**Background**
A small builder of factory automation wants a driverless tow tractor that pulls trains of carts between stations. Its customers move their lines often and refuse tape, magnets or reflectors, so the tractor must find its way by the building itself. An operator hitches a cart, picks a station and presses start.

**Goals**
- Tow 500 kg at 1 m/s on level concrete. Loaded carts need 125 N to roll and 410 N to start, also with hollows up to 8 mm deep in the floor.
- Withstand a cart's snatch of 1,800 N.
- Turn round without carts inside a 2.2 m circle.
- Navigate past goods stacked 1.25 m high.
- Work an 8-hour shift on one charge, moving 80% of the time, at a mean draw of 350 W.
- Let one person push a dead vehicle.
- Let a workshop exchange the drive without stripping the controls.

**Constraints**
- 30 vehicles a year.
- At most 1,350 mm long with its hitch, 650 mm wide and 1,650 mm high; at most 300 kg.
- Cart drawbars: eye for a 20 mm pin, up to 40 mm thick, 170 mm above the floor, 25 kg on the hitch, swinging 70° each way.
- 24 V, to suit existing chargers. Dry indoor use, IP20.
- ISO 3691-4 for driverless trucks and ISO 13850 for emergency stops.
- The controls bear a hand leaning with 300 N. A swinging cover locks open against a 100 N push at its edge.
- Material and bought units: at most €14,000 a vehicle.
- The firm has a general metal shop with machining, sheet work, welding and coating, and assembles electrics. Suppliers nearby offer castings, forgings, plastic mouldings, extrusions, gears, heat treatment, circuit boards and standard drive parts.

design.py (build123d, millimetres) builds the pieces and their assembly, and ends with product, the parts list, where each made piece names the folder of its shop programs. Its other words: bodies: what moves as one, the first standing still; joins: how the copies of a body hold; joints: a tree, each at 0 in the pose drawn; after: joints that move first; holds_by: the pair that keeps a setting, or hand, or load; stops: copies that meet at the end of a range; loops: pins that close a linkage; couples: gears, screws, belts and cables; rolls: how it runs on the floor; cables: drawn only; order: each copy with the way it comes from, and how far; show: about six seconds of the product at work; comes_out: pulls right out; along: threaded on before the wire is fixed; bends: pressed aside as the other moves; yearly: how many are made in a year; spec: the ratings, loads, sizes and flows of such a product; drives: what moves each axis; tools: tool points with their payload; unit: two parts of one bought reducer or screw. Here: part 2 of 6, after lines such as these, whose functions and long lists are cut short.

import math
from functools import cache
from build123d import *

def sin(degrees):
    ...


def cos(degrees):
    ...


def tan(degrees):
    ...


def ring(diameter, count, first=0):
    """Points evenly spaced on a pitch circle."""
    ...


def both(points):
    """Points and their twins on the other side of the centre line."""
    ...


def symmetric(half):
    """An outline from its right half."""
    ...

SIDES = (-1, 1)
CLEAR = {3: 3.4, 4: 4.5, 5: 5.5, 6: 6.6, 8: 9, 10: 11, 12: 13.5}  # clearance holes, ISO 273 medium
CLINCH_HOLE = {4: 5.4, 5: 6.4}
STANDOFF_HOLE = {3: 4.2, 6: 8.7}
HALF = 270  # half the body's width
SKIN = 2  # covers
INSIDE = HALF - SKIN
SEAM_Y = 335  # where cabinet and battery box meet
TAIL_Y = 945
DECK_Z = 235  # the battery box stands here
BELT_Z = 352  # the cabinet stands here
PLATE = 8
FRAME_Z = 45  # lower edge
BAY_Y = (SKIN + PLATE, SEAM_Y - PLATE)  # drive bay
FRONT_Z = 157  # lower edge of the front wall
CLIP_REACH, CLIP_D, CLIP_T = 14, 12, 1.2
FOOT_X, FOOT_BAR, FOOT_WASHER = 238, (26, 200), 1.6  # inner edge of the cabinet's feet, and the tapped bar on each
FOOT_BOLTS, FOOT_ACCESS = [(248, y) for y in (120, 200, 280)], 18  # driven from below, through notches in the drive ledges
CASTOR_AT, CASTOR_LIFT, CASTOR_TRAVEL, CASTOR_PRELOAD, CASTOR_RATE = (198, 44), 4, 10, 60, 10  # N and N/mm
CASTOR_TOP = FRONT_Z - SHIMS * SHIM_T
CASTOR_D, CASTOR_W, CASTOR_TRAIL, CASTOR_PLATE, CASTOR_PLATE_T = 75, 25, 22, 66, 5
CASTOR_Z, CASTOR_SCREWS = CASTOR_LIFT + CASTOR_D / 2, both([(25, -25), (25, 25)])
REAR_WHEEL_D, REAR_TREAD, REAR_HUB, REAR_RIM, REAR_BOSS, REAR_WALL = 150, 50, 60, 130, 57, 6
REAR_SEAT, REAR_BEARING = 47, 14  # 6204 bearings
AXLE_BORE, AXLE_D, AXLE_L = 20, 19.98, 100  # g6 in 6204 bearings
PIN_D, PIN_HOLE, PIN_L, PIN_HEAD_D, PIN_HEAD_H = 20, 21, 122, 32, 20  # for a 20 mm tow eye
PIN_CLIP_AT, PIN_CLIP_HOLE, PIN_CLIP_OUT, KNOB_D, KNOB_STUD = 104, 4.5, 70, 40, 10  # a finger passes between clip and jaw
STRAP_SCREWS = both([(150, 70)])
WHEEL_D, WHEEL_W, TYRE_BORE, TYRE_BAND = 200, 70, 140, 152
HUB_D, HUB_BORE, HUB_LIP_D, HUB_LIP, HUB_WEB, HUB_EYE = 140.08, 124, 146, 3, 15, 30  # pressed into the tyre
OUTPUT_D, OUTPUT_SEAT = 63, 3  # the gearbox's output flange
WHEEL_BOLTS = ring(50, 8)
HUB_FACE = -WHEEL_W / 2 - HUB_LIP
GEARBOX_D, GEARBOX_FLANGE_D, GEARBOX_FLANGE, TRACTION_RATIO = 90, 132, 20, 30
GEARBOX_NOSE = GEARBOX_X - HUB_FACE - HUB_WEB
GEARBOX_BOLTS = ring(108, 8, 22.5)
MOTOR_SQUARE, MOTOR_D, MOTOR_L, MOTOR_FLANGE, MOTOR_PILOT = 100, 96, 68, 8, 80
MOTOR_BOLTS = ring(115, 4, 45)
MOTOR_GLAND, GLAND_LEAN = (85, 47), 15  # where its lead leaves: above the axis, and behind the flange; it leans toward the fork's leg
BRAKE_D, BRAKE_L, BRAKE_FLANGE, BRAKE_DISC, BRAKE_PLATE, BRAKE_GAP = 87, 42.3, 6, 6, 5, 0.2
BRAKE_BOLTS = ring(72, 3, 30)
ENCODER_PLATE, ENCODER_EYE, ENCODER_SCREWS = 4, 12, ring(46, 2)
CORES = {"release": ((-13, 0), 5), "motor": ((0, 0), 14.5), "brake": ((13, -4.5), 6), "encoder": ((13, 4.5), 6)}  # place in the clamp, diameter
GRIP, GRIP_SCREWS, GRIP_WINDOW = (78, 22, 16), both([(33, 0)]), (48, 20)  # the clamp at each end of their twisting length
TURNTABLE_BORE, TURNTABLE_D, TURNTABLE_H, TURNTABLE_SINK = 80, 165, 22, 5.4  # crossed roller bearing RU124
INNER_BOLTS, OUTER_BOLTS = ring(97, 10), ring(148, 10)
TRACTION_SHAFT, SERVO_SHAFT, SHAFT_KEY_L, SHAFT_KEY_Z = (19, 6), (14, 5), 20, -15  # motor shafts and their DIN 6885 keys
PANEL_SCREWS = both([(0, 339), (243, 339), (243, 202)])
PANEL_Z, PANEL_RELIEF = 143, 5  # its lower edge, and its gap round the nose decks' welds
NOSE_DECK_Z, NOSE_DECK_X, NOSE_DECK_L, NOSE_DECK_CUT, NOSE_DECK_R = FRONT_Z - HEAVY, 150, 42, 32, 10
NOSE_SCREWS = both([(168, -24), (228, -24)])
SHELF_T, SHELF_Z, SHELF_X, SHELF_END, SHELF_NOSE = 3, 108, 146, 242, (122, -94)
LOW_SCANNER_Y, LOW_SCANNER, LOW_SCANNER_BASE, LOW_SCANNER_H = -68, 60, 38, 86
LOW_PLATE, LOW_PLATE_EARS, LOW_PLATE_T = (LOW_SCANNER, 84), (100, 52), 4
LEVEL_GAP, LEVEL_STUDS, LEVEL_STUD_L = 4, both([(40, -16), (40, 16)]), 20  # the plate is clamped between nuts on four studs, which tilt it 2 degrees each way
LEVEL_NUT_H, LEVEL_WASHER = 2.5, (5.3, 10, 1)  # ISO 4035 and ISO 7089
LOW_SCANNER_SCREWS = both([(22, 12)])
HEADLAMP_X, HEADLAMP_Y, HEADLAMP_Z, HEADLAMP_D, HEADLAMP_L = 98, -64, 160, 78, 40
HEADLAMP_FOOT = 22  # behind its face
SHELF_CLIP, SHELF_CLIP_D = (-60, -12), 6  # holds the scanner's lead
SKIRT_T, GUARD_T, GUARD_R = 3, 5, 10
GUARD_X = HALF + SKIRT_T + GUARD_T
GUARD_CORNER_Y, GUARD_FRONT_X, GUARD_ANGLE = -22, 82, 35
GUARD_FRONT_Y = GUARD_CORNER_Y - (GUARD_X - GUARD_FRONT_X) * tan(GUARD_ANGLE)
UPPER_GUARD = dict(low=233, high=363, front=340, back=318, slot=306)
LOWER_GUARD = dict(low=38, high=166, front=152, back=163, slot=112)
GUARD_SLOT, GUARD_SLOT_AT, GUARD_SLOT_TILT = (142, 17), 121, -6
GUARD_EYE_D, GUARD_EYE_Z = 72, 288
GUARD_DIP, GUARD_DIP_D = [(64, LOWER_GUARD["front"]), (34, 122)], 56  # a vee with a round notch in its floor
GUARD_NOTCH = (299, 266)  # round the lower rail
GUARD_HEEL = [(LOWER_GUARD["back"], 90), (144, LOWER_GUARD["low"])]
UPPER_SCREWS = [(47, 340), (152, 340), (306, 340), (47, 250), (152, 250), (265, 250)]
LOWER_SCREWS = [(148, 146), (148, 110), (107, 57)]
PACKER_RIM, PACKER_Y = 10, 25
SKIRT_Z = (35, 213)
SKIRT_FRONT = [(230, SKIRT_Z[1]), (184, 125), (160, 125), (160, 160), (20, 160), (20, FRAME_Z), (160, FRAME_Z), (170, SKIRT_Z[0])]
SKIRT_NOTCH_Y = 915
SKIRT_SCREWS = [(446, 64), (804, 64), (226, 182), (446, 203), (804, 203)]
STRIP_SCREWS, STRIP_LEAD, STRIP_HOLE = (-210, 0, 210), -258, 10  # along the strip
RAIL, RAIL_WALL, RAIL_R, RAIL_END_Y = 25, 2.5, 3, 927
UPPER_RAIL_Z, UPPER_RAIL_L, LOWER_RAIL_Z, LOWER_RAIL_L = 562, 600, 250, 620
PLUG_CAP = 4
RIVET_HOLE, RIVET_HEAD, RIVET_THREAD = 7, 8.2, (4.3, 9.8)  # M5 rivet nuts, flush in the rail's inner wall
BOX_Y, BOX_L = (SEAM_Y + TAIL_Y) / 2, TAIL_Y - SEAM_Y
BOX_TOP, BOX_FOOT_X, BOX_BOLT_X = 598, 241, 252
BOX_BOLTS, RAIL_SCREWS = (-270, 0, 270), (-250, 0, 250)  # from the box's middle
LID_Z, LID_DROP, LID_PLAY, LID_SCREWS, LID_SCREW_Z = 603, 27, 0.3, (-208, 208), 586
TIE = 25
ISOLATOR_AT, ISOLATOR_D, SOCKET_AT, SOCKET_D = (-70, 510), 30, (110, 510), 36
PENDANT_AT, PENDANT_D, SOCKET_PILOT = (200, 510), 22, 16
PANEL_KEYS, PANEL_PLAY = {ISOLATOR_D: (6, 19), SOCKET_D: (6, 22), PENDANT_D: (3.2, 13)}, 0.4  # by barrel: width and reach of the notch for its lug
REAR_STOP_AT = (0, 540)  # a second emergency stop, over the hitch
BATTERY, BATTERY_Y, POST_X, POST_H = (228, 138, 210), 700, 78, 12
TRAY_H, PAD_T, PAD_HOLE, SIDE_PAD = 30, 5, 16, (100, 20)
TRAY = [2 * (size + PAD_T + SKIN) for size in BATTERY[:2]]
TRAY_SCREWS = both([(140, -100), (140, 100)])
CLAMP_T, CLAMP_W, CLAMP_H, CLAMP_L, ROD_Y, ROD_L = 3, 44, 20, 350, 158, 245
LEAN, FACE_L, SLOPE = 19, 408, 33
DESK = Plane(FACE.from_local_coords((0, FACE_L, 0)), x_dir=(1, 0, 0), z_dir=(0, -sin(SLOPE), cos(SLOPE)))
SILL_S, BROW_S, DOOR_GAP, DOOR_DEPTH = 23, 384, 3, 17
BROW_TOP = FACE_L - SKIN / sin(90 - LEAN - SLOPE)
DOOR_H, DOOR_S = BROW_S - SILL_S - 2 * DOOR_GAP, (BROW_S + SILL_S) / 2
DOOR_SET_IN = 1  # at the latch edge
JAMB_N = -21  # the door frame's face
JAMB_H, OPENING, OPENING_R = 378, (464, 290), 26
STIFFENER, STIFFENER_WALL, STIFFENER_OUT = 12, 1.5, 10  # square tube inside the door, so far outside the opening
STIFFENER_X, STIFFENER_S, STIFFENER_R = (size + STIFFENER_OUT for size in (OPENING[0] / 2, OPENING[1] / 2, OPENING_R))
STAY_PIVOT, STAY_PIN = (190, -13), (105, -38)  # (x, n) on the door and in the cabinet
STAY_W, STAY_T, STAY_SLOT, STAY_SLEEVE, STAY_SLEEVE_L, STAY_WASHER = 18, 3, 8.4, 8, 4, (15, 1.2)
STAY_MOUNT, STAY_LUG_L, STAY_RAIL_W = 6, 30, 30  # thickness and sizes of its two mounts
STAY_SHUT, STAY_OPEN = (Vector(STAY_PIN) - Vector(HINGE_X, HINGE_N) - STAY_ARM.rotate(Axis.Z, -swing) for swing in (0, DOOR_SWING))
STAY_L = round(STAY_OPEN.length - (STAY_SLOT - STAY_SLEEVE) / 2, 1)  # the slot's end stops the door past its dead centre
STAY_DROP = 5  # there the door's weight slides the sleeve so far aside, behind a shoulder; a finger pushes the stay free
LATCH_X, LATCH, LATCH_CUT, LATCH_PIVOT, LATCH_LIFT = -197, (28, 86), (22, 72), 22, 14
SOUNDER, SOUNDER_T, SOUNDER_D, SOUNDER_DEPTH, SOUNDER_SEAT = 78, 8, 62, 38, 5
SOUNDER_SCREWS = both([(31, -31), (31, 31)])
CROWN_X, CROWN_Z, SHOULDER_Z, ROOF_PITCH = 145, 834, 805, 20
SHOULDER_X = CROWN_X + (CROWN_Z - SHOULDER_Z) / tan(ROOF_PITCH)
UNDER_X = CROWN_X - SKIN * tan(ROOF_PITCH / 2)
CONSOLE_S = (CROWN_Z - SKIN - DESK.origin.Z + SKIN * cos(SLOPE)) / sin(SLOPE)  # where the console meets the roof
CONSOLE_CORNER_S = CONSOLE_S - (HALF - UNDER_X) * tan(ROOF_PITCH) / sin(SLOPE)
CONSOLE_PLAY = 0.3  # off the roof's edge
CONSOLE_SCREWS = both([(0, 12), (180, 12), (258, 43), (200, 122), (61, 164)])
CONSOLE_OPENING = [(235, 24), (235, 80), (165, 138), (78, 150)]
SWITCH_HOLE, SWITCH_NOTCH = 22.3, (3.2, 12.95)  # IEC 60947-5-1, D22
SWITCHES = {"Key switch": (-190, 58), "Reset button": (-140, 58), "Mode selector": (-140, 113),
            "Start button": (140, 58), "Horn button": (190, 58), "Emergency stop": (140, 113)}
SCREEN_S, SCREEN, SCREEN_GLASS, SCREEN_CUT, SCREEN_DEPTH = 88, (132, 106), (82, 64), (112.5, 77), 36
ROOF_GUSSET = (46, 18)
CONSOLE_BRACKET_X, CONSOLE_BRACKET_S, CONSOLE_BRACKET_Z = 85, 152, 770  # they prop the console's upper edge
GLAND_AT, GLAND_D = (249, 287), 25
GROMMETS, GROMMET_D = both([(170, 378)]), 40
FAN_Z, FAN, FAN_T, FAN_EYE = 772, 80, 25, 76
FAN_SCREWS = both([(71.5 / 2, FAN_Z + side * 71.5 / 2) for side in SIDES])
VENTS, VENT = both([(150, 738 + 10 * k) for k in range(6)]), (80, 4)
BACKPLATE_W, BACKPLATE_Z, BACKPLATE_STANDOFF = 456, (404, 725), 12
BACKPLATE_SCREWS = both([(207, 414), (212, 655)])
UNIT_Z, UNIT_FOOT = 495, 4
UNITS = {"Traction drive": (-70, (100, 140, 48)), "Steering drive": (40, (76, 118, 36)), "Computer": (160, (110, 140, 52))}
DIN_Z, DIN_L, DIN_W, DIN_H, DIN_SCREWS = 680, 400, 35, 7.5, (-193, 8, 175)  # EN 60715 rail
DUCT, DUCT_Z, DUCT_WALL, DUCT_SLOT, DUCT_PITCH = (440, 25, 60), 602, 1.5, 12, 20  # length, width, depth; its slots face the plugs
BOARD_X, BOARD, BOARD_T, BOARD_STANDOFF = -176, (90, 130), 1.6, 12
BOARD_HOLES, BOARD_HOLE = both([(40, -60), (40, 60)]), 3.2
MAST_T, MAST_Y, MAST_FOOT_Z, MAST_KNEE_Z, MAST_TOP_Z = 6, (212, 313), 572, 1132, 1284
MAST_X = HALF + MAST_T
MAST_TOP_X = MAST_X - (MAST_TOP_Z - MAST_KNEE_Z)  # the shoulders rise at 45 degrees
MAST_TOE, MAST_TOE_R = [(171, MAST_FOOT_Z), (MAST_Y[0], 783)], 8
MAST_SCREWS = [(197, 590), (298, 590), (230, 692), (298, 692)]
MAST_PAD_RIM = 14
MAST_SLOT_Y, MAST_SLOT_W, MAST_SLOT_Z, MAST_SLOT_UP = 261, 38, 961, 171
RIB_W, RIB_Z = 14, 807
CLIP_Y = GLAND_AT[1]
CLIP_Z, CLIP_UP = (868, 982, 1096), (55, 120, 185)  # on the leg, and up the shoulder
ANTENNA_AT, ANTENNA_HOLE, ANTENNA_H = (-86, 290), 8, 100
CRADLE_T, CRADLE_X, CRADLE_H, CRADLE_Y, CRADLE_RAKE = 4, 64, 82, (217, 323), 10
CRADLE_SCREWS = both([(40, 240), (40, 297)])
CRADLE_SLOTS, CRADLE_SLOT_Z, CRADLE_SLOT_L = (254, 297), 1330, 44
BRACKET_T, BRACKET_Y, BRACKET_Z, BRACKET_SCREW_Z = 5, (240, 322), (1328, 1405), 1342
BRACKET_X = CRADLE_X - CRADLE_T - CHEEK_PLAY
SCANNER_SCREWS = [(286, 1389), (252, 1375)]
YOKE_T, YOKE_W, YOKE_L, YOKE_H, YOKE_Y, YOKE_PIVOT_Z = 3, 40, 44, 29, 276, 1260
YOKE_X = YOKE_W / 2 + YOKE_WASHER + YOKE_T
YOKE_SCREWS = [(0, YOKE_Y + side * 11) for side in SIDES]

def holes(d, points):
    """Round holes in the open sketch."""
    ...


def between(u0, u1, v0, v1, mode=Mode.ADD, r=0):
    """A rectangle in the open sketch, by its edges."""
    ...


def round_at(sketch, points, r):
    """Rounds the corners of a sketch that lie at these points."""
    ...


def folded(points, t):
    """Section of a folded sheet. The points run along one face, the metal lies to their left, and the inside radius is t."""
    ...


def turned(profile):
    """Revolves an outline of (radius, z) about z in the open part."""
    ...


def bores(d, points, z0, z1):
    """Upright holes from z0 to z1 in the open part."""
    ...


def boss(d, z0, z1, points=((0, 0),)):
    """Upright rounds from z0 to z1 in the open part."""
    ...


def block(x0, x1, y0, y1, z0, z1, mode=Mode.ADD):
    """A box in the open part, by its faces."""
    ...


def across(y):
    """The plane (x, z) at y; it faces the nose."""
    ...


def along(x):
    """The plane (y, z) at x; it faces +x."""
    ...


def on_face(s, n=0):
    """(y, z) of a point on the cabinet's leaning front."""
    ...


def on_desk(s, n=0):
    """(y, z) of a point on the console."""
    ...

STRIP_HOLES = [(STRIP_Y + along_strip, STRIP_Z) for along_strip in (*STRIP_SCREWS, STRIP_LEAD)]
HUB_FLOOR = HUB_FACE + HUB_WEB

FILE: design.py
HUB_PROFILE = [(HUB_EYE / 2, HUB_FACE), (HUB_LIP_D / 2, HUB_FACE), (HUB_LIP_D / 2, -WHEEL_W / 2), (HUB_D / 2, -WHEEL_W / 2), (HUB_D / 2, WHEEL_W / 2 - 3),
               (HUB_D / 2 - 1, WHEEL_W / 2), (HUB_BORE / 2 + 1, WHEEL_W / 2), (HUB_BORE / 2, WHEEL_W / 2 - 1), (HUB_BORE / 2, HUB_FLOOR + OUTPUT_SEAT),
               (OUTPUT_D / 2 + 0.5, HUB_FLOOR + OUTPUT_SEAT), (OUTPUT_D / 2, HUB_FLOOR + OUTPUT_SEAT - 0.5), (OUTPUT_D / 2, HUB_FLOOR), (HUB_EYE / 2, HUB_FLOOR)]


def make_wheel_hub():
    with BuildPart() as hub:
        turned(HUB_PROFILE)
        bores(CLEAR[6], WHEEL_BOLTS, HUB_FACE, HUB_FLOOR)
    return hub.part


def make_encoder_plate():
    with BuildPart() as plate:
        with BuildSketch():
            Circle(BRAKE_D / 2)
            holes(ENCODER_EYE, [(0, 0)])
            holes(CLEAR[4], BRAKE_BOLTS)
            holes(3, ENCODER_SCREWS)  # M3
        extrude(amount=ENCODER_PLATE)
    return plate.part


# ======== Nose
def make_front_panel():
    """Closes the service window and carries nothing: it lifts out behind the scanner."""
    tongue, shoulder = NOSE_DECK_X - PANEL_RELIEF, FRONT_Z + PANEL_RELIEF
    with BuildPart() as panel:
        with BuildSketch() as outline:
            Polygon(*symmetric([(tongue, PANEL_Z), (tongue, shoulder), (HALF, shoulder), (HALF, BELT_Z)]), align=None)
            round_at(outline, both([(tongue, PANEL_Z), (tongue, shoulder)]), 3)
            holes(CLEAR[5], PANEL_SCREWS)
        extrude(amount=SKIN)
    return panel.part


HEADLAMP_SCREWS = both([(HEADLAMP_X, HEADLAMP_Y + HEADLAMP_FOOT)])
SHELF_STUDS = [(x, LOW_SCANNER_Y + y) for x, y in LEVEL_STUDS]


def make_scanner_shelf():
    back, front, under = -2 * SKIN, 2 - NOSE_DECK_L, SHELF_Z - SHELF_T
    with BuildPart() as shelf:
        with BuildSketch(across(back)):
            add(folded(symmetric([(-SHELF_X, under), (-SHELF_X, NOSE_DECK_Z - SHELF_T), (-SHELF_END, NOSE_DECK_Z - SHELF_T)][::-1]), SHELF_T))
        extrude(amount=back - front)
        with BuildSketch(Plane.XY.offset(under)) as floor:
            Polygon(*symmetric([(SHELF_X - 4 * SHELF_T, front), SHELF_NOSE]), align=None)
            round_at(floor, both([SHELF_NOSE]), 10)
        extrude(amount=SHELF_T)
        bores(CLINCH_HOLE[5], NOSE_SCREWS, NOSE_DECK_Z - SHELF_T, NOSE_DECK_Z)
        bores(5, SHELF_STUDS, under, SHELF_Z)  # for M5 clinch studs
        bores(CLEAR[6], HEADLAMP_SCREWS, under, SHELF_Z)
        bores(4, [(SHELF_CLIP[0], SHELF_CLIP[1] - CLIP_REACH)], under, SHELF_Z)  # M4
        bores(12, [(x, LOW_SCANNER_Y + y) for x, y in LOW_SCANNER_SCREWS], under, SHELF_Z)  # for screw heads
    return shelf.part


def make_low_scanner_plate():
    with BuildPart() as plate:
        with BuildSketch():
            RectangleRounded(*LOW_PLATE, 4)
            RectangleRounded(*LOW_PLATE_EARS, 4)
            with Locations(*LEVEL_STUDS):
                SlotOverall(8, CLEAR[5], rotation=90, mode=Mode.SUBTRACT)  # to aim the scanner
            holes(CLEAR[3], LOW_SCANNER_SCREWS)
        extrude(amount=LOW_PLATE_T)
    return plate.part


# ======== Guards, skirts and rails
def guard_band(low, high, front, back, slot):
    """Five facets; the two slanted ones fall toward the front and have a slot each."""
    plan = symmetric([(-GUARD_X, back), (-GUARD_X, GUARD_CORNER_Y), (-GUARD_FRONT_X, GUARD_FRONT_Y)])
    length = (GUARD_X - GUARD_FRONT_X) / cos(GUARD_ANGLE)
    start, end = 2 * GUARD_T, length - 2 * GUARD_T
    with BuildPart() as band:
        with BuildSketch(Plane.XY.offset(low)):
            add(folded(plan, GUARD_T))
        extrude(amount=high - low)
        for side in SIDES:
            facet = Plane((side * GUARD_X, GUARD_CORNER_Y, 0), x_dir=(-side * cos(GUARD_ANGLE), -sin(GUARD_ANGLE), 0), z_dir=(-sin(GUARD_ANGLE), side * cos(GUARD_ANGLE), 0))
            with BuildSketch(facet):
                Polygon((start, high), (end, front), (length + 20, front), (length + 20, high), align=None)
                with Locations((GUARD_SLOT_AT, slot)):
                    SlotOverall(*GUARD_SLOT, rotation=GUARD_SLOT_TILT, mode=Mode.ADD)
            extrude(amount=5 * GUARD_T, both=True, mode=Mode.SUBTRACT)
        block(-GUARD_FRONT_X, GUARD_FRONT_X, GUARD_FRONT_Y, GUARD_FRONT_Y + 2 * GUARD_T, front, high, Mode.SUBTRACT)
        fillet(band.edges().filter_by(Axis.X).group_by(Axis.Y)[-1].group_by(Axis.Z)[-1], GUARD_R)
    return band.part


def make_upper_guard():
    with BuildPart() as guard:
        add(guard_band(**UPPER_GUARD))
        with BuildSketch(across(GUARD_FRONT_Y + GUARD_T)):
            with Locations((0, GUARD_EYE_Z)):
                Circle(GUARD_EYE_D / 2)
        extrude(amount=GUARD_T, mode=Mode.SUBTRACT)
        with BuildSketch(Plane.YZ):
            between(GUARD_NOTCH[0], UPPER_GUARD["back"], UPPER_GUARD["low"], GUARD_NOTCH[1])
            with Locations(*UPPER_SCREWS):
                Circle(CLEAR[6] / 2 + 0.45)  # wider, as they lie beyond two bends
        extrude(amount=GUARD_X, both=True, mode=Mode.SUBTRACT)
    return guard.part


def make_lower_guard():
    with BuildPart() as guard:
        add(guard_band(**LOWER_GUARD))
        with BuildSketch(across(GUARD_FRONT_Y + GUARD_T)):
            Polygon(*symmetric(GUARD_DIP[::-1]), align=None)
            with Locations((0, GUARD_DIP[1][1])):
                Circle(GUARD_DIP_D / 2)
        extrude(amount=GUARD_T, mode=Mode.SUBTRACT)
        with BuildSketch(Plane.YZ):
            Polygon(*GUARD_HEEL, (LOWER_GUARD["back"], LOWER_GUARD["low"]), align=None)
            with Locations(*LOWER_SCREWS):
                Circle(CLEAR[6] / 2 + 0.45)
        extrude(amount=GUARD_X, both=True, mode=Mode.SUBTRACT)
    return guard.part


@cache
def make_guard_packer():
    low, high = UPPER_SCREWS[-1][1], UPPER_SCREWS[0][1]
    with BuildPart() as plate:
        with BuildSketch():
            Polygon((PACKER_Y, low - PACKER_RIM), (UPPER_SCREWS[-1][0] + PACKER_RIM, low - PACKER_RIM), (UPPER_SCREWS[2][0] + PACKER_RIM, high - PACKER_RIM),
                    (UPPER_SCREWS[2][0] + PACKER_RIM, high + PACKER_RIM), (PACKER_Y, high + PACKER_RIM), align=None)
            holes(CLEAR[6], UPPER_SCREWS)
        extrude(amount=SKIRT_T)
    return plate.part


@cache
def make_skirt():
    with BuildPart() as plate:
        with BuildSketch():
            Polygon(*SKIRT_FRONT, (SKIRT_NOTCH_Y, SKIRT_Z[0]), (SKIRT_NOTCH_Y, FRAME_Z), (TAIL_Y, FRAME_Z), (TAIL_Y, SKIRT_Z[1]), align=None)
            holes(CLEAR[6], SKIRT_SCREWS + LOWER_SCREWS)
            holes(CLEAR[3], STRIP_HOLES[:-1])
            holes(STRIP_HOLE, STRIP_HOLES[-1:])
        extrude(amount=SKIRT_T)
    return plate.part


RAIL_HOLES = [BOX_Y + y - RAIL_END_Y for y in RAIL_SCREWS]  # from a rail's rear end


def side_rail(length):
    with BuildPart() as rail:
        with BuildSketch(Plane.XZ):
            RectangleRounded(RAIL, RAIL, RAIL_R)
            RectangleRounded(RAIL - 2 * RAIL_WALL, RAIL - 2 * RAIL_WALL, RAIL_R - RAIL_WALL, mode=Mode.SUBTRACT)
        extrude(amount=length)
        with Locations(*[Location((0, y, -RAIL / 2), (180, 0, 0)) for y in RAIL_HOLES]):
            CounterSinkHole(RIVET_HOLE / 2, RIVET_HEAD / 2, RAIL / 2, 90)
    return rail.part


@cache
def make_upper_rail():
    return side_rail(UPPER_RAIL_L)


@cache
def make_lower_rail():
    return side_rail(LOWER_RAIL_L)


# ======== Battery box
@cache
def make_box_side():
    with BuildPart() as wall:
        with BuildSketch(Plane.XZ):
            add(folded([(BOX_FOOT_X, DECK_Z), (HALF, DECK_Z), (HALF, BOX_TOP)], SKIN))
        extrude(amount=BOX_L / 2, both=True)
        bores(CLEAR[6] + 0.9, [(BOX_BOLT_X, y) for y in BOX_BOLTS], DECK_Z, DECK_Z + SKIN)
        with BuildSketch(along(INSIDE)):
            with Locations(*[(y, z) for y in RAIL_SCREWS for z in (LOWER_RAIL_Z, UPPER_RAIL_Z)]):
                Circle(CLEAR[5] / 2)
            with Locations(*[(y, LID_SCREW_Z) for y in LID_SCREWS]):
                Circle(CLINCH_HOLE[5] / 2)
        extrude(amount=SKIN, mode=Mode.SUBTRACT)
    return wall.part


def make_box_rear():
    with BuildPart() as wall:
        with BuildSketch():
            Polygon(*symmetric([(BOX_FOOT_X - 1, DECK_Z), (BOX_FOOT_X - 1, DECK_Z + 2 * SKIN), (INSIDE, DECK_Z + 2 * SKIN), (INSIDE, BOX_TOP)]), align=None)
            keyed = [(at, d + PANEL_PLAY, PANEL_KEYS[d]) for at, d in ((ISOLATOR_AT, ISOLATOR_D), (SOCKET_AT, SOCKET_D), (PENDANT_AT, PENDANT_D))]
            for (x, z), d, (width, reach) in [*keyed, (REAR_STOP_AT, SWITCH_HOLE, SWITCH_NOTCH)]:
                holes(d, [(x, z)])
                between(x - width / 2, x + width / 2, z - reach, z, Mode.SUBTRACT)
        extrude(amount=SKIN)
    return wall.part


def make_box_tie():
    top = LID_Z - SKIN
    with BuildPart() as tie:
        with BuildSketch(Plane.YZ):
            add(folded([(SEAM_Y + TIE, top), (SEAM_Y, top), (SEAM_Y, top - TIE)], SKIN))
        extrude(amount=INSIDE, both=True)
    return tie.part


def make_lid():
    out, rear, low = HALF + LID_PLAY + SKIN, TAIL_Y + LID_PLAY + SKIN, LID_Z - LID_DROP
    with BuildPart() as lid:
        with BuildSketch(across(rear - 2 * SKIN - 0.5)):
            add(folded(symmetric([(out, low), (out, LID_Z)]), SKIN))
        extrude(amount=rear - 2 * SKIN - 0.5 - SEAM_Y - 1)
        with BuildSketch(Plane.YZ):
            add(folded([(rear, low), (rear, LID_Z), (rear - LID_DROP, LID_Z)], SKIN))
        extrude(amount=out - 2 * SKIN - 0.5, both=True)
        with BuildSketch(Plane.YZ):
            with Locations(*[(BOX_Y + y, LID_SCREW_Z) for y in LID_SCREWS]):
                Circle(CLEAR[6] / 2)
        extrude(amount=out, both=True, mode=Mode.SUBTRACT)
    return lid.part


def pan(width, length, depth):
    """A tray of four flanges that rise from z = 0, with open corners."""
    with BuildPart() as tray:
        for plane, out, run in ((Plane.XZ, width, length), (Plane.YZ, length, width)):
            with BuildSketch(plane):
                add(folded(symmetric([(-out / 2, depth), (-out / 2, 0)]), SKIN))
            extrude(amount=run / 2 - 2 * SKIN - 0.5, both=True)
    return tray.part


def make_battery_tray():
    with BuildPart() as tray:
        add(pan(*TRAY, TRAY_H))
        bores(CLEAR[6], TRAY_SCREWS, 0, SKIN)
    return tray.part


def make_battery_pad():
    with BuildPart() as pad:
        with BuildSketch():
            RectangleRounded(2 * BATTERY[0], 2 * BATTERY[1], 6)
            holes(PAD_HOLE, TRAY_SCREWS)
        extrude(amount=PAD_T)
    return pad.part


@cache
def make_battery_side_pad():
    with BuildPart() as pad:
        with BuildSketch():
            RectangleRounded(*SIDE_PAD, 3)
        extrude(amount=PAD_T)
    return pad.part


def make_battery_clamp():
    with BuildPart() as clamp:
        with BuildSketch(Plane.XZ):
            add(folded(symmetric([(-CLAMP_W / 2, CLAMP_H), (-CLAMP_W / 2, 0)]), CLAMP_T))
        extrude(amount=CLAMP_L / 2, both=True)
        bores(CLEAR[8], ring(2 * ROD_Y, 2, 90), 0, CLAMP_T)
    return clamp.part


# ======== Cabinet
def cabinet_side():
    foot, recess, step = BELT_Z + 2 * SKIN, -DOOR_DEPTH - DOOR_GAP, on_desk(CONSOLE_CORNER_S + 2, -SKIN)
    with BuildPart() as wall:
        with BuildSketch(along(INSIDE)):
            Polygon(on_face(2 * SKIN / cos(LEAN)), (SEAM_Y, foot), (SEAM_Y, SHOULDER_Z - SKIN), (step[0], SHOULDER_Z - SKIN), step, on_face(BROW_TOP),
                    on_face(BROW_S), on_face(BROW_S, recess), on_face(SILL_S, recess), on_face(SILL_S), align=None)
            holes(CLEAR[6], MAST_SCREWS)
        extrude(amount=SKIN)
        with BuildSketch(across(SEAM_Y)):
            add(folded([(FOOT_X, BELT_Z), (HALF, BELT_Z), (HALF, foot + SKIN)], SKIN))
        extrude(amount=SEAM_Y - 3 * BAY_Y[0])
        bores(CLEAR[8], FOOT_BOLTS, BELT_Z, BELT_Z + SKIN)
    return wall.part


@cache
def make_foot_bar():
    (width, length), middle = FOOT_BAR, FOOT_BOLTS[1][1]
    with BuildPart() as bar:
        with BuildSketch():
            between(FOOT_X, FOOT_X + width, middle - length / 2, middle + length / 2)
            holes(8, FOOT_BOLTS)  # M8
        extrude(amount=PLATE / 2, both=True)
    return bar.part


def make_cabinet_side_right():
    return cabinet_side()


def make_cabinet_side_left():
    with BuildPart() as wall:
        add(mirror(cabinet_side(), Plane.YZ, mode=Mode.PRIVATE))
    return wall.part


def make_cabinet_back():
    eave = (UNDER_X + SHOULDER_X - CROWN_X, SHOULDER_Z - SKIN)
    with BuildPart() as wall:
        with BuildSketch():
            Polygon(*symmetric([(FOOT_X - 1, BELT_Z), (FOOT_X - 1, BELT_Z + 2 * SKIN), (INSIDE, BELT_Z + 2 * SKIN), (INSIDE, eave[1]), eave, (UNDER_X, CROWN_Z - SKIN)]), align=None)
            holes(GROMMET_D, GROMMETS)
            holes(STANDOFF_HOLE[6], BACKPLATE_SCREWS)
            holes(FAN_EYE, [(0, FAN_Z)])
            holes(CLEAR[4], FAN_SCREWS)
            with Locations(*VENTS):
                SlotOverall(*VENT, mode=Mode.SUBTRACT)
        extrude(amount=SKIN)
    return wall.part


RIDGE = [(HALF, on_desk(CONSOLE_CORNER_S, -SKIN)[0]), (UNDER_X, on_desk(CONSOLE_S, -SKIN)[0])]  # the roof's front edge, in plan


def make_cabinet_roof():
    with BuildPart() as roof:
        with BuildSketch(across(SEAM_Y)):
            add(folded(symmetric([(HALF, SHOULDER_Z), (SHOULDER_X, SHOULDER_Z), (CROWN_X, CROWN_Z)]), SKIN))
        extrude(amount=SEAM_Y - RIDGE[0][1])
        with BuildSketch(Plane.XY.offset(BELT_Z)):
            Polygon(*symmetric(RIDGE), align=None)
        extrude(amount=CROWN_Z, mode=Mode.SUBTRACT)
        bores(GLAND_D + 0.4, [GLAND_AT], SHOULDER_Z - SKIN, SHOULDER_Z)
    return roof.part


@cache
def make_roof_gusset():
    with BuildPart() as plate:
        with BuildSketch():
            between(0, ROOF_GUSSET[0], -ROOF_GUSSET[1], 0)
        extrude(amount=SKIN / 2, both=True)
    return plate.part


@cache
def make_console_bracket():
    """Ties the console's frame to the roof and the back wall."""
    wall, roof = SEAM_Y - SKIN, CROWN_Z - SKIN
    with BuildPart() as plate:
        with BuildSketch():
            Polygon((wall, CONSOLE_BRACKET_Z), (wall, roof - 5), (wall - 5, roof), on_desk(CONSOLE_S, -SKIN), on_desk(CONSOLE_S, -2 * SKIN),
                    on_desk(CONSOLE_BRACKET_S, -2 * SKIN), on_desk(CONSOLE_BRACKET_S, -8 * SKIN), align=None)  # the corner is cut for the weld
        extrude(amount=SKIN)
    return plate.part


def console_outline(first_s, half, play=0):
    corner = CONSOLE_CORNER_S + (HALF - half) * tan(ROOF_PITCH) / sin(SLOPE)
    return symmetric([(half, first_s), (half, corner - play), (UNDER_X, CONSOLE_S - play)])


def make_cabinet_brow():
    """The strip over the door, folded back into the frame that carries the console."""
    with BuildPart() as brow:
        with BuildSketch(Plane.YZ):
            add(folded([on_desk(10, -SKIN), on_face(BROW_TOP), on_face(BROW_S), on_face(BROW_S, JAMB_N)], SKIN))
        extrude(amount=INSIDE, both=True)
        with BuildSketch(DESK.offset(-2 * SKIN)):
            Polygon(*console_outline(5, INSIDE), align=None)
        extrude(amount=SKIN)
        with BuildSketch(DESK.offset(-2 * SKIN)) as opening:
            Polygon(*symmetric(CONSOLE_OPENING), align=None)
            fillet(opening.vertices(), 8)
            with Locations(*CONSOLE_SCREWS):
                Circle(CLINCH_HOLE[4] / 2)
        extrude(amount=SKIN, mode=Mode.SUBTRACT)
    return brow.part


def make_cabinet_sill():
    with BuildPart() as sill:
        with BuildSketch(Plane.YZ):
            add(folded([on_face(SILL_S, JAMB_N), on_face(SILL_S), on_face(1)], SKIN))
        extrude(amount=INSIDE, both=True)
    return sill.part


def make_door_frame():
    with BuildPart() as frame:
        with BuildSketch():
            Rectangle(2 * INSIDE, JAMB_H)
            RectangleRounded(*OPENING, OPENING_R, mode=Mode.SUBTRACT)
        extrude(amount=SKIN)
    return frame.part


@cache
def make_mast_pad():
    (y0, z0), (y1, z1) = MAST_SCREWS[0], MAST_SCREWS[-1]
    with BuildPart() as pad:
        with BuildSketch():
            between(y0 - MAST_PAD_RIM, y1 + MAST_PAD_RIM, z0 - MAST_PAD_RIM, z1 + MAST_PAD_RIM, r=6)
            holes(6, MAST_SCREWS)  # M6
        extrude(amount=MAST_T)
    return pad.part


def make_console():
    with BuildPart() as plate:
        with BuildSketch():
            Polygon(*console_outline(0, HALF, CONSOLE_PLAY), align=None)
            holes(CLEAR[4], CONSOLE_SCREWS)
            holes(SWITCH_HOLE, SWITCHES.values())
            for x, s in SWITCHES.values():
                between(x - SWITCH_NOTCH[0] / 2, x + SWITCH_NOTCH[0] / 2, s, s + SWITCH_NOTCH[1], Mode.SUBTRACT)
            with Locations((0, SCREEN_S)):
                RectangleRounded(*SCREEN_CUT, 1, mode=Mode.SUBTRACT)
        extrude(amount=SKIN)
    return plate.part


def make_door():
    """Drawn lying on its face."""
    with BuildPart() as door:
        with Locations((DOOR_SET_IN / 2, 0)):
            add(pan(2 * HALF - DOOR_SET_IN, DOOR_H, DOOR_DEPTH))
        with BuildSketch():
            Circle(SOUNDER_D / 2 + 0.3)
            with Locations(*SOUNDER_SCREWS):
                Circle(CLEAR[3] / 2)
            with Locations((LATCH_X, 0)):
                RectangleRounded(*LATCH_CUT, 2)
        extrude(amount=SKIN, mode=Mode.SUBTRACT)
    return door.part


@cache
def make_door_stiffener():
    """One half of the frame that stiffens the door and carries its gasket."""
    x, s, inside = STIFFENER_X, STIFFENER_S, STIFFENER - 2 * STIFFENER_WALL
    with BuildPart() as tube:
        with BuildLine() as path:
            FilletPolyline((0, -s), (x, -s), (x, s), (0, s), radius=STIFFENER_R)
        with BuildSketch(Plane.YZ):
            with Locations((-s, 0)):
                RectangleRounded(STIFFENER, STIFFENER, STIFFENER_WALL)
                Rectangle(inside, inside, mode=Mode.SUBTRACT)
        sweep(path=path.line)
    return tube.part

def make_door_stay():
    """Turns on the door; its slot runs on a sleeve in the cabinet, and ends in a slanted notch that locks the open door."""
    first, r = round(STAY_SHUT.length) - 5, STAY_SLOT / 2
    with BuildPart() as bar:
        with BuildSketch():
            SlotCenterPoint((STAY_L / 2, 0), (0, 0), STAY_W)
            with Locations((STAY_L + STAY_DROP / 2, -STAY_DROP / 2)):
                RectangleRounded(STAY_W + 3 * STAY_DROP, STAY_W + STAY_DROP, STAY_W / 2)
            SlotCenterPoint(((first + STAY_L) / 2, 0), (first, 0), STAY_SLOT, mode=Mode.SUBTRACT)
            with BuildSketch(mode=Mode.SUBTRACT) as notch:
                Polygon((STAY_L, 0), (STAY_L, -STAY_DROP), (STAY_L + STAY_DROP, -STAY_DROP), align=None)
                offset(notch.faces(), amount=r)
            holes(STAY_SLOT, [(0, 0)])
        extrude(amount=STAY_T)
    return bar.part


def make_stay_lug():
    x = STAY_PIVOT[0]
    with BuildPart() as lug:
        with BuildSketch():
            between(x - STAY_LUG_L / 2, x + STAY_LUG_L / 2, JAMB_N + SKIN, -SKIN)
            holes(5, [STAY_PIVOT])  # M5
        extrude(amount=STAY_MOUNT)
    return lug.part


def make_stay_rail():
    """Spans the cabinet behind the door frame, and takes the stay's pull into both walls."""
    with BuildPart() as rail:
        with BuildSketch():
            between(-INSIDE, INSIDE, JAMB_N - SKIN - STAY_RAIL_W, JAMB_N - SKIN)
            holes(5, [STAY_PIN])  # M5
        extrude(amount=STAY_MOUNT)
    return rail.part


def unit_holes(name):
    width, height, _ = UNITS[name][1]
    return both([(width / 2 + 5, side * (height / 2 - 12)) for side in SIDES])


UNIT_SCREWS = [(UNITS[name][0] + x, UNIT_Z + z) for name in UNITS for x, z in unit_holes(name)]
BOARD_SCREWS = [(BOARD_X + x, UNIT_Z + z) for x, z in BOARD_HOLES]


def make_backplate():
    with BuildPart() as plate:
        with BuildSketch():
            between(-BACKPLATE_W / 2, BACKPLATE_W / 2, *BACKPLATE_Z, r=5)
            holes(CLEAR[6], BACKPLATE_SCREWS)
            holes(CLINCH_HOLE[4], UNIT_SCREWS + [(x, DIN_Z) for x in DIN_SCREWS])
            holes(STANDOFF_HOLE[3], BOARD_SCREWS)
        extrude(amount=SKIN)
    return plate.part


def make_signal_board():
    with BuildPart() as board:
        with BuildSketch():
            Rectangle(*BOARD)
            holes(BOARD_HOLE, BOARD_HOLES)
        extrude(amount=BOARD_T)
    return board.part


# ======== Mast
def mast_shoulder(side):
    """The outer face of a shoulder: x runs up it from the knee, y is the vehicle's y, z points in (right) or out (left)."""
    return Plane((side * MAST_X, 0, MAST_KNEE_Z), x_dir=(-side, 0, 1), z_dir=(-1, 0, -side))


def make_mast_band():
    half_slot = MAST_SLOT_W / 2
    with BuildPart() as band:
        with BuildSketch(across(MAST_Y[1])):
            add(folded(symmetric([(MAST_X, MAST_FOOT_Z), (MAST_X, MAST_KNEE_Z), (MAST_TOP_X, MAST_TOP_Z)]), MAST_T))
        extrude(amount=MAST_Y[1] - MAST_Y[0])
        with BuildSketch(along(HALF), along(-MAST_X)) as toe:  # the feet reach forward
            Polygon(*MAST_TOE, (MAST_Y[0], MAST_FOOT_Z), align=None)
            round_at(toe, MAST_TOE[:1], MAST_TOE_R)
        extrude(amount=MAST_T)
        with BuildSketch(Plane.YZ):
            between(MAST_SLOT_Y - half_slot, MAST_SLOT_Y + half_slot, MAST_SLOT_Z + half_slot, MAST_KNEE_Z + 4 * MAST_T)
            with Locations((MAST_SLOT_Y, MAST_SLOT_Z + half_slot)):
                Circle(half_slot)
            with Locations(*MAST_SCREWS):
                Circle(CLEAR[6] / 2 + 0.45)
        extrude(amount=MAST_X, both=True, mode=Mode.SUBTRACT)
        for side in SIDES:
            with BuildSketch(mast_shoulder(side)):
                between(0, MAST_SLOT_UP - half_slot, MAST_SLOT_Y - half_slot, MAST_SLOT_Y + half_slot)
                with Locations((MAST_SLOT_UP - half_slot, MAST_SLOT_Y)):
                    Circle(half_slot)
            extrude(amount=2 * MAST_T, both=True, mode=Mode.SUBTRACT)
        with BuildSketch(mast_shoulder(1)):
            with Locations(*[(up, CLIP_Y + CLIP_REACH) for up in CLIP_UP]):
                Circle(2)  # M4
        extrude(amount=MAST_T, mode=Mode.SUBTRACT)
        with BuildSketch(along(HALF)):
            with Locations(*[(CLIP_Y + CLIP_REACH, z) for z in CLIP_Z]):
                Circle(2)  # M4
        extrude(amount=MAST_T, mode=Mode.SUBTRACT)
        bores(6, CRADLE_SCREWS, MAST_TOP_Z - MAST_T, MAST_TOP_Z)  # M6
        bores(5, YOKE_SCREWS, MAST_TOP_Z - MAST_T, MAST_TOP_Z)  # M5
        bores(ANTENNA_HOLE + 0.4, [ANTENNA_AT], MAST_TOP_Z - MAST_T, MAST_TOP_Z)
    return band.part


@cache
def make_mast_rib():
    def arch(inset):
        shift = inset * tan(22.5)
        return symmetric([(MAST_X - inset, RIB_Z), (MAST_X - inset, MAST_KNEE_Z - shift), (MAST_TOP_X - shift, MAST_TOP_Z - inset)])

    outer, inner = arch(MAST_T), arch(MAST_T + RIB_W)
    with BuildPart() as rib:
        with BuildSketch() as outline:
            Polygon(*outer, *reversed(inner), align=None)
            round_at(outline, outer[1:-1] + inner[1:-1], MAST_T + 1)
        extrude(amount=MAST_T)
    return rib.part


def make_scanner_cradle():
    top = MAST_TOP_Z + CRADLE_H
    with BuildPart() as cradle:
        with BuildSketch(across(CRADLE_Y[1])):
            add(folded(symmetric([(-CRADLE_X, top), (-CRADLE_X, MAST_TOP_Z)]), CRADLE_T))
        extrude(amount=CRADLE_Y[1] - CRADLE_Y[0])
        with BuildSketch(Plane.YZ):
            Polygon((CRADLE_Y[0], MAST_TOP_Z + 3 * CRADLE_T), (CRADLE_Y[0] + CRADLE_RAKE, top), (CRADLE_Y[0], top), align=None)
            with Locations(*[(y, CRADLE_SLOT_Z) for y in CRADLE_SLOTS]):
                SlotOverall(CRADLE_SLOT_L, CLEAR[5] + 0.5, rotation=90)  # to level the scanner
        extrude(amount=CRADLE_X, both=True, mode=Mode.SUBTRACT)
        bores(CLEAR[6], CRADLE_SCREWS, MAST_TOP_Z, MAST_TOP_Z + CRADLE_T)
    return cradle.part


def make_scanner_bracket():
    with BuildPart() as bracket:
        with BuildSketch(Plane.XY.offset(BRACKET_Z[0])):
            add(folded(symmetric([(BRACKET_X, BRACKET_Y[0]), (BRACKET_X, BRACKET_Y[1])]), BRACKET_T))
        extrude(amount=BRACKET_Z[1] - BRACKET_Z[0])
        with BuildSketch(Plane.YZ):
            with Locations(*[(y, BRACKET_SCREW_Z) for y in CRADLE_SLOTS]):
                Circle(2.5)  # M5
            with Locations(*SCANNER_SCREWS):
                Circle(CLEAR[5] / 2)
        extrude(amount=BRACKET_X, both=True, mode=Mode.SUBTRACT)
    return bracket.part


def make_spot_yoke():
    top, out = MAST_TOP_Z - MAST_T, YOKE_X
    with BuildPart() as yoke:
        with BuildSketch(across(YOKE_Y)):
            add(folded(symmetric([(out, top - YOKE_H), (out, top)]), YOKE_T))
        extrude(amount=YOKE_L / 2, both=True)
        with BuildSketch(Plane.YZ) as corners:
            between(YOKE_Y - YOKE_L / 2, YOKE_Y + YOKE_L / 2, top - YOKE_H, top)
            round_at(corners, [(YOKE_Y + side * YOKE_L / 2, top - YOKE_H) for side in SIDES], 10)
            holes(CLEAR[8], [(YOKE_Y, YOKE_PIVOT_Z)])
        extrude(amount=out, both=True, mode=Mode.INTERSECT)
        bores(CLEAR[5], YOKE_SCREWS, top - YOKE_T, top)
    return yoke.part


# ======== Bought: fasteners
CAP_HEAD = {3: (5.5, 2.5), 4: (7, 3), 5: (8.5, 4), 6: (10, 5), 8: (13, 6), 10: (16, 8), 12: (18, 10)}  # ISO 4762: head, key
BUTTON_HEAD = {3: (5.7, 1.65, 2), 4: (7.6, 2.2, 2.5), 5: (9.5, 2.75, 3), 6: (10.5, 3.3, 4)}  # ISO 7380: head, height, key
NUT = {3: (5.5, 2.4, 4), 4: (7, 3.2, 5), 5: (8, 4.7, 6.2), 8: (13, 6.8, 9.2)}  # ISO 4032 and ISO 10511: across flats, height plain and with its nylon ring


@cache
def make_screw(standard, d, length):
    head, high, key = (CAP_HEAD[d][0], d, CAP_HEAD[d][1]) if standard == "ISO4762" else BUTTON_HEAD[d]
    with BuildPart() as screw:
        with BuildSketch(Plane.XZ):
            with BuildLine():
                if standard == "ISO4762":
                    Polyline((head / 2, 0.15 * high), (head / 2, 0.9 * high), (head / 2 - 0.1 * high, high))
                    crown = head / 2 - 0.1 * high
                else:
                    crown = 0.62 * key
                    RadiusArc((head / 2, 0.15 * high), (crown, high), -0.6 * head)
                Polyline((crown, high), (0, high), (0, -length), (0.4 * d, -length), (d / 2, 0.1 * d - length), (d / 2, 0), (head / 2, 0), (head / 2, 0.15 * high))
            make_face()
        revolve(axis=Axis.Z)
        with BuildSketch(Plane.XY.offset(high)):
            RegularPolygon(key / 2, 6, major_radius=False)
        extrude(amount=-0.55 * high, mode=Mode.SUBTRACT)
    return screw.part


@cache
def make_nut(d, nylon=True):
    flats, plain, high = NUT[d]
    with BuildPart() as nut:
        with BuildSketch():
            RegularPolygon(flats / 2, 6, major_radius=False)
        extrude(amount=plain)
        if nylon:
            turned([(0, plain), (0.47 * flats, plain), (0.4 * flats, high), (0, high)])
        bores(d, [(0, 0)], 0, high)
    return nut.part


@cache
def make_levelling_nut():
    with BuildPart() as nut:
        with BuildSketch():
            RegularPolygon(NUT[5][0] / 2, 6, major_radius=False)
            Circle(2.5, mode=Mode.SUBTRACT)
        extrude(amount=LEVEL_NUT_H)
    return nut.part


@cache
def make_clinch_stud(d, length):
    """As pressed: its head lies flush in the sheet's far face, at z = 0."""
    with BuildPart() as stud:
        boss(d, 0, length)
        chamfer(stud.edges().group_by(Axis.Z)[-1], 0.12 * d)
    return stud.part


@cache
def make_sleeve(bore, outside, height):
    with BuildPart() as sleeve:
        boss(outside, 0, height)
        bores(bore, [(0, 0)], 0, height)
    return sleeve.part


@cache
def make_clinch_nut(d):
    with BuildPart() as nut:
        turned([(d / 2, -0.9), (CLINCH_HOLE[d] / 2, -0.9), (CLINCH_HOLE[d] / 2, 0), ({4: 3.95, 5: 4.35}[d], 0), ({4: 3.95, 5: 4.35}[d], 2), (d / 2, 2)])
    return nut.part


@cache
def make_rivet_nut():
    """As set: its head lies flush at z = 0, and its neck has folded to a collar behind the wall."""
    r, (start, end) = RIVET_HOLE / 2, RIVET_THREAD
    with BuildPart() as nut:
        turned([(2.8, 0), (RIVET_HEAD / 2, 0), (r, r - RIVET_HEAD / 2), (r, -RAIL_WALL), (1.35 * r, -RAIL_WALL), (1.35 * r, -RAIL_WALL - 1.3),
                (r - 0.05, -RAIL_WALL - 1.3), (r - 0.05, -end), (2.5, -end), (2.5, -start), (2.8, -start)])
    return nut.part


@cache
def make_threaded_rod():
    with BuildPart() as rod:
        boss(8, -ROD_L, 0)
    return rod.part


@cache
def make_dowel(d, length):
    with BuildPart() as pin:
        boss(d, 0, length)
        chamfer(pin.edges().filter_by(GeomType.CIRCLE), d / 10)
    return pin.part


def make_key(size, length):
    """DIN 6885 A, standing on x = 0 with its length along z."""
    with BuildPart() as key:
        with BuildSketch(Plane.YZ):
            SlotOverall(length, size, rotation=90)
        extrude(amount=size)
    return key.part


def make_r_clip():
    wire, length = 4, 75
    grip, loop, bend, y = (PIN_D + wire) / 2 - 0.3, 2.4 * wire, 2 * wire, 3.2 * wire  # the bow presses on the pin
    x = math.sqrt((grip + bend) ** 2 - y ** 2)
    back = -x - math.sqrt((bend + loop) ** 2 - (y - loop) ** 2)
    f, g, tip = loop / (loop + bend), grip / (grip + bend), length + back - loop - wire / 2
    with BuildPart() as clip:
        with BuildLine() as path:
            Line((tip, 0), (back, 0))
            arc = TangentArc((back, 0), (back + f * (-x - back), loop + f * (y - loop)), tangent=(-1, 0))
            for end in ((-g * x, g * y), (g * x, g * y), (x + 0.77 * bend, y - 0.64 * bend)):
                arc = TangentArc(arc @ 1, end, tangent=arc % 1)
        with BuildSketch(Plane((tip, 0, 0), z_dir=(-1, 0, 0))):
            Circle(wire / 2)
        sweep(path=path.line)
    return clip.part


def make_pin_knob():
    with BuildPart() as knob:
        with Locations((0, 0, KNOB_D / 2 - 2)):
            Sphere(KNOB_D / 2)
        split(bisect_by=Plane.XY)
        boss(8, -KNOB_STUD, 0)
    return knob.part


@cache
def make_static_strap():
    with BuildPart() as strap:
        with BuildSketch():
            between(-12.5, 12.5, -STRAP_SCREWS[0][1], 12, r=3)  # down to the floor; the end that trails is left off
            holes(CLEAR[6], [(0, 0)])
        extrude(amount=3)
    return strap.part


@cache
def make_rail_plug():
    inside = RAIL - 2 * RAIL_WALL
    with BuildPart() as plug:
        with BuildSketch():
            RectangleRounded(RAIL, RAIL, RAIL_R)
        extrude(amount=PLUG_CAP)
        fillet(plug.edges().group_by(Axis.Z)[-1], 1.5)
        with BuildSketch():
            Rectangle(inside - 3, inside - 3)
        extrude(amount=-12)
        with BuildSketch(*[Plane.XY.offset(-z) for z in (3, 6.5, 10)]):  # fins, 1 mm wider when free; drawn as the tube bends them
            RectangleRounded(inside + 0.08, inside + 0.08, RAIL_R - RAIL_WALL + 0.04)
        extrude(amount=-1)
        block(3.5 - inside / 2, inside / 2 - 3.5, 3.5 - inside / 2, inside / 2 - 3.5, -12, 0, Mode.SUBTRACT)
    return plug.part


@cache
def make_grommet(hole):
    bore, flange, lip = hole / 2 - 4, hole / 2 + 3, 2
    with BuildPart() as grommet:
        turned([(bore, lip), (flange, lip), (flange, 0), (hole / 2, 0), (hole / 2, -SKIN), (flange, -SKIN), (flange, -SKIN - lip), (bore, -SKIN - lip)])
    return grommet.part


@cache
def make_cable_clip(bore=CLIP_D):
    middle = CLIP_T + bore / 2
    with BuildPart() as clip:
        with BuildSketch(Plane.XZ):
            with Locations((0, middle)):
                Circle(middle)
            between(0, CLIP_REACH + 5, 0, 2 * CLIP_T)
            holes(bore, [(0, middle)])
        extrude(amount=5, both=True)
        bores(4.4, [(CLIP_REACH, 0)], 0, 2 * CLIP_T)
    return clip.part


def make_cable_gland():
    with BuildPart() as gland:
        turned([(8.5, -9), (GLAND_D / 2, -9), (GLAND_D / 2, 0), (13, 0), (13, 23), (10, 27), (8.5, 27)])
        with BuildSketch(Plane.XY, Plane.XY.offset(11)):
            RegularPolygon(14.5, 6, major_radius=False, rotation=30)
            Circle(8.5, mode=Mode.SUBTRACT)
        extrude(amount=7)
    return gland.part


@cache
def make_cable_clamp():
    """A split frame whose rubber inserts grip each cable."""
    length, width, depth = GRIP
    with BuildPart() as clamp:
        with BuildSketch():
            RectangleRounded(length, width, 4)
            holes(CLEAR[5], GRIP_SCREWS)
            for place, d in CORES.values():
                holes(d, [place])
        extrude(amount=depth)
    return clamp.part


@cache
def make_cable_duct(length, width, depth, slotted=False):
    """With its lid on; it lies along x, on z = 0."""
    with BuildPart() as duct:
        block(-length / 2, length / 2, -width / 2, width / 2, 0, depth)
        block(-length, length, DUCT_WALL - width / 2, width / 2 - DUCT_WALL, DUCT_WALL, depth - DUCT_WALL, Mode.SUBTRACT)
        if slotted:
            with Locations((0, 0, depth / 2)):
                with GridLocations(DUCT_PITCH, 0, length // DUCT_PITCH, 1):
                    Box(DUCT_SLOT, width, depth - 2 * DUCT_WALL, mode=Mode.SUBTRACT)
    return duct.part


@cache
def make_ring_nut(thread, outside, height):
    """Lies behind a panel of SKIN whose face is z = 0."""
    with BuildPart() as nut:
        with BuildSketch(Plane.XY.offset(-SKIN)):
            RegularPolygon(outside / 2, 12)
            Circle(thread / 2, mode=Mode.SUBTRACT)
        extrude(amount=-height)
    return nut.part


# ======== Bought: running gear
@cache
def make_rear_wheel_centre():
    inside = REAR_RIM / 2 - REAR_WALL
    with BuildPart() as centre:
        with Locations((0, 0, REAR_HUB / 2)):
            Cylinder(REAR_RIM / 2, REAR_TREAD)
            Cylinder(inside, REAR_TREAD, mode=Mode.SUBTRACT)
            Cylinder(inside + 0.1, REAR_WALL)  # web
            with PolarLocations((inside + REAR_BOSS / 2) / 2, 6):
                Box(inside - REAR_BOSS / 2 + 2, REAR_WALL * 0.8, REAR_TREAD * 0.7)
            Cylinder(REAR_BOSS / 2, REAR_HUB - 1)
            Cylinder(REAR_SEAT / 2 - 2, REAR_HUB, mode=Mode.SUBTRACT)
        with Locations((0, 0, (0.5 + REAR_BEARING) / 2), (0, 0, REAR_HUB - (0.5 + REAR_BEARING) / 2)):
            Cylinder(REAR_SEAT / 2, REAR_BEARING + 0.5, mode=Mode.SUBTRACT)  # bearing seats
    return centre.part


@cache
def tread(outside, bore, width, middle=0):
    with BuildPart() as tyre:
        with Locations((0, 0, middle)):
            Cylinder(outside / 2, width)
            fillet(tyre.edges().filter_by(GeomType.CIRCLE), 3)
            Cylinder(bore / 2, width, mode=Mode.SUBTRACT)
    return tyre.part


@cache
def make_rear_wheel_bearings():
    with BuildPart() as bearings:
        boss(AXLE_BORE + 5, 0, REAR_HUB)  # inner rings and the spacer tube between them
        with Locations((0, 0, 0.5 + REAR_BEARING / 2), (0, 0, REAR_HUB - 0.5 - REAR_BEARING / 2)):
            Cylinder(REAR_SEAT / 2, REAR_BEARING - 0.6)
            Cylinder(REAR_SEAT / 2 - 2.5, REAR_BEARING, mode=Mode.SUBTRACT)
            Cylinder(REAR_SEAT / 2 - 2.4, REAR_BEARING - 2)  # shields, set back between the rings
            Cylinder(AXLE_BORE / 2 + 2.5, REAR_BEARING)
        bores(AXLE_BORE, [(0, 0)], 0, REAR_HUB)
    return bearings.part


CASTOR_CROWN, CASTOR_BARREL = 87, 108  # heights of the swivel race and of the spring barrel's foot


@cache
def make_castor_housing():
    """The spring lies in its barrel."""
    under = CASTOR_TOP - CASTOR_PLATE_T
    with BuildPart() as housing:
        with BuildSketch(Plane.XY.offset(under)):
            RectangleRounded(CASTOR_PLATE, CASTOR_PLATE, 8)
            holes(CLEAR[6], CASTOR_SCREWS)
        extrude(amount=CASTOR_PLATE_T)
        turned([(12.05, CASTOR_BARREL), (23, CASTOR_BARREL), (23, under), (19, under), (19, CASTOR_BARREL + 6), (12.05, CASTOR_BARREL + 6)])
    return housing.part


@cache
def make_castor_plunger():
    with BuildPart() as plunger:
        boss(50, CASTOR_CROWN, CASTOR_CROWN + 8)
        boss(24, CASTOR_CROWN, CASTOR_TOP - CASTOR_PLATE_T - CASTOR_TRAVEL)
        boss(37.9, CASTOR_BARREL + 6, CASTOR_BARREL + 12)  # rests on the barrel's floor
        bores(16.05, [(0, 0)], CASTOR_CROWN, CASTOR_CROWN + 12)
    return plunger.part


@cache
def make_castor_fork():
    inside, under = CASTOR_W / 2 + 1.5, CASTOR_CROWN - 5
    with BuildPart() as fork:
        boss(50, under, CASTOR_CROWN)
        boss(16, under, CASTOR_CROWN + 11.9)
        with BuildSketch(along(inside), along(-inside - 3)):
            Polygon((-17, under), (CASTOR_TRAIL - 11, CASTOR_Z), (CASTOR_TRAIL + 11, CASTOR_Z), (17, under), align=None)
            with Locations((CASTOR_TRAIL, CASTOR_Z)):
                Circle(11)
        extrude(amount=3)
        with Locations(along(0).location * Pos(CASTOR_TRAIL, CASTOR_Z)):
            Cylinder(5, 2 * inside + 2)
    return fork.part


@cache
def make_castor_wheel():
    with BuildPart() as wheel:
        Cylinder(CASTOR_D / 2, CASTOR_W)
        fillet(wheel.edges().filter_by(GeomType.CIRCLE), 4)
        Cylinder(11, CASTOR_W + 2.8)
        Cylinder(5.03, 2 * CASTOR_W, mode=Mode.SUBTRACT)
    return wheel.part


def turntable_ring(outer):
    track, half, middle = 62, 6.2, TURNTABLE_H / 2
    edge, rim = (track + 0.25, TURNTABLE_D / 2) if outer else (track - 0.25, TURNTABLE_BORE / 2)
    lead = -1 if outer else 1
    with BuildPart() as race:
        turned([(edge, 0), (rim + lead, 0), (rim, 1), (rim, TURNTABLE_H - 1), (rim + lead, TURNTABLE_H), (edge, TURNTABLE_H),
                (edge, middle + half), (edge + half, middle), (edge, middle - half)])  # the vee is the row of crossed rollers
        if outer:
            bores(CLEAR[5], OUTER_BOLTS, 0, TURNTABLE_H)
            bores(9.5, OUTER_BOLTS, 0, TURNTABLE_SINK)
        else:
            bores(5, INNER_BOLTS, 0, TURNTABLE_H)
    return race.part


def make_gearbox_housing():
    with BuildPart() as housing:
        nose, body = 6 - GEARBOX_NOSE, GEARBOX_D / 2 - 0.015
        turned([(OUTPUT_D / 2 + 0.05, nose), (body - 1, nose), (body, nose + 1), (body, 0), (GEARBOX_FLANGE_D / 2, 0), (GEARBOX_FLANGE_D / 2, GEARBOX_FLANGE),
                (MOTOR_PILOT / 2 + 0.02, GEARBOX_FLANGE), (MOTOR_PILOT / 2 + 0.02, GEARBOX_FLANGE - 3.5), (14, GEARBOX_FLANGE - 3.5), (14, 15.6), (17.05, 15.6),
                (17.05, -12), (OUTPUT_D / 2 + 0.05, -12)])
        bores(5, GEARBOX_BOLTS, 0, 16)
        bores(6, MOTOR_BOLTS, GEARBOX_FLANGE - 15, GEARBOX_FLANGE)
    return housing.part


def make_gearbox_output():
    with BuildPart() as output:
        boss(OUTPUT_D - 0.02, -GEARBOX_NOSE, -12.1)
        boss(34, -14, -11.6)
        bores(6, WHEEL_BOLTS, -GEARBOX_NOSE, 14 - GEARBOX_NOSE)
    return output.part


def make_input_hub(outside, shaft, length):
    """A gearbox's keyed hollow input."""
    bore, key = shaft
    with BuildPart() as hub:
        boss(outside, 0, length)
        bores(bore, [(0, 0)], 3, length)
        block(0, bore / 2 + 0.47 * key, -key / 2, key / 2, 3, length, Mode.SUBTRACT)
    return hub.part


def key_seat(shaft):
    """Where a key lies in a motor's shaft."""
    return Pos(shaft[0] / 2 - 0.6 * shaft[1], 0, SHAFT_KEY_Z)


MOTOR_OUTLET = Location((0, *MOTOR_GLAND), (-90 - GLAND_LEAN, 0, 0))  # the gland's mouth; z points out of it
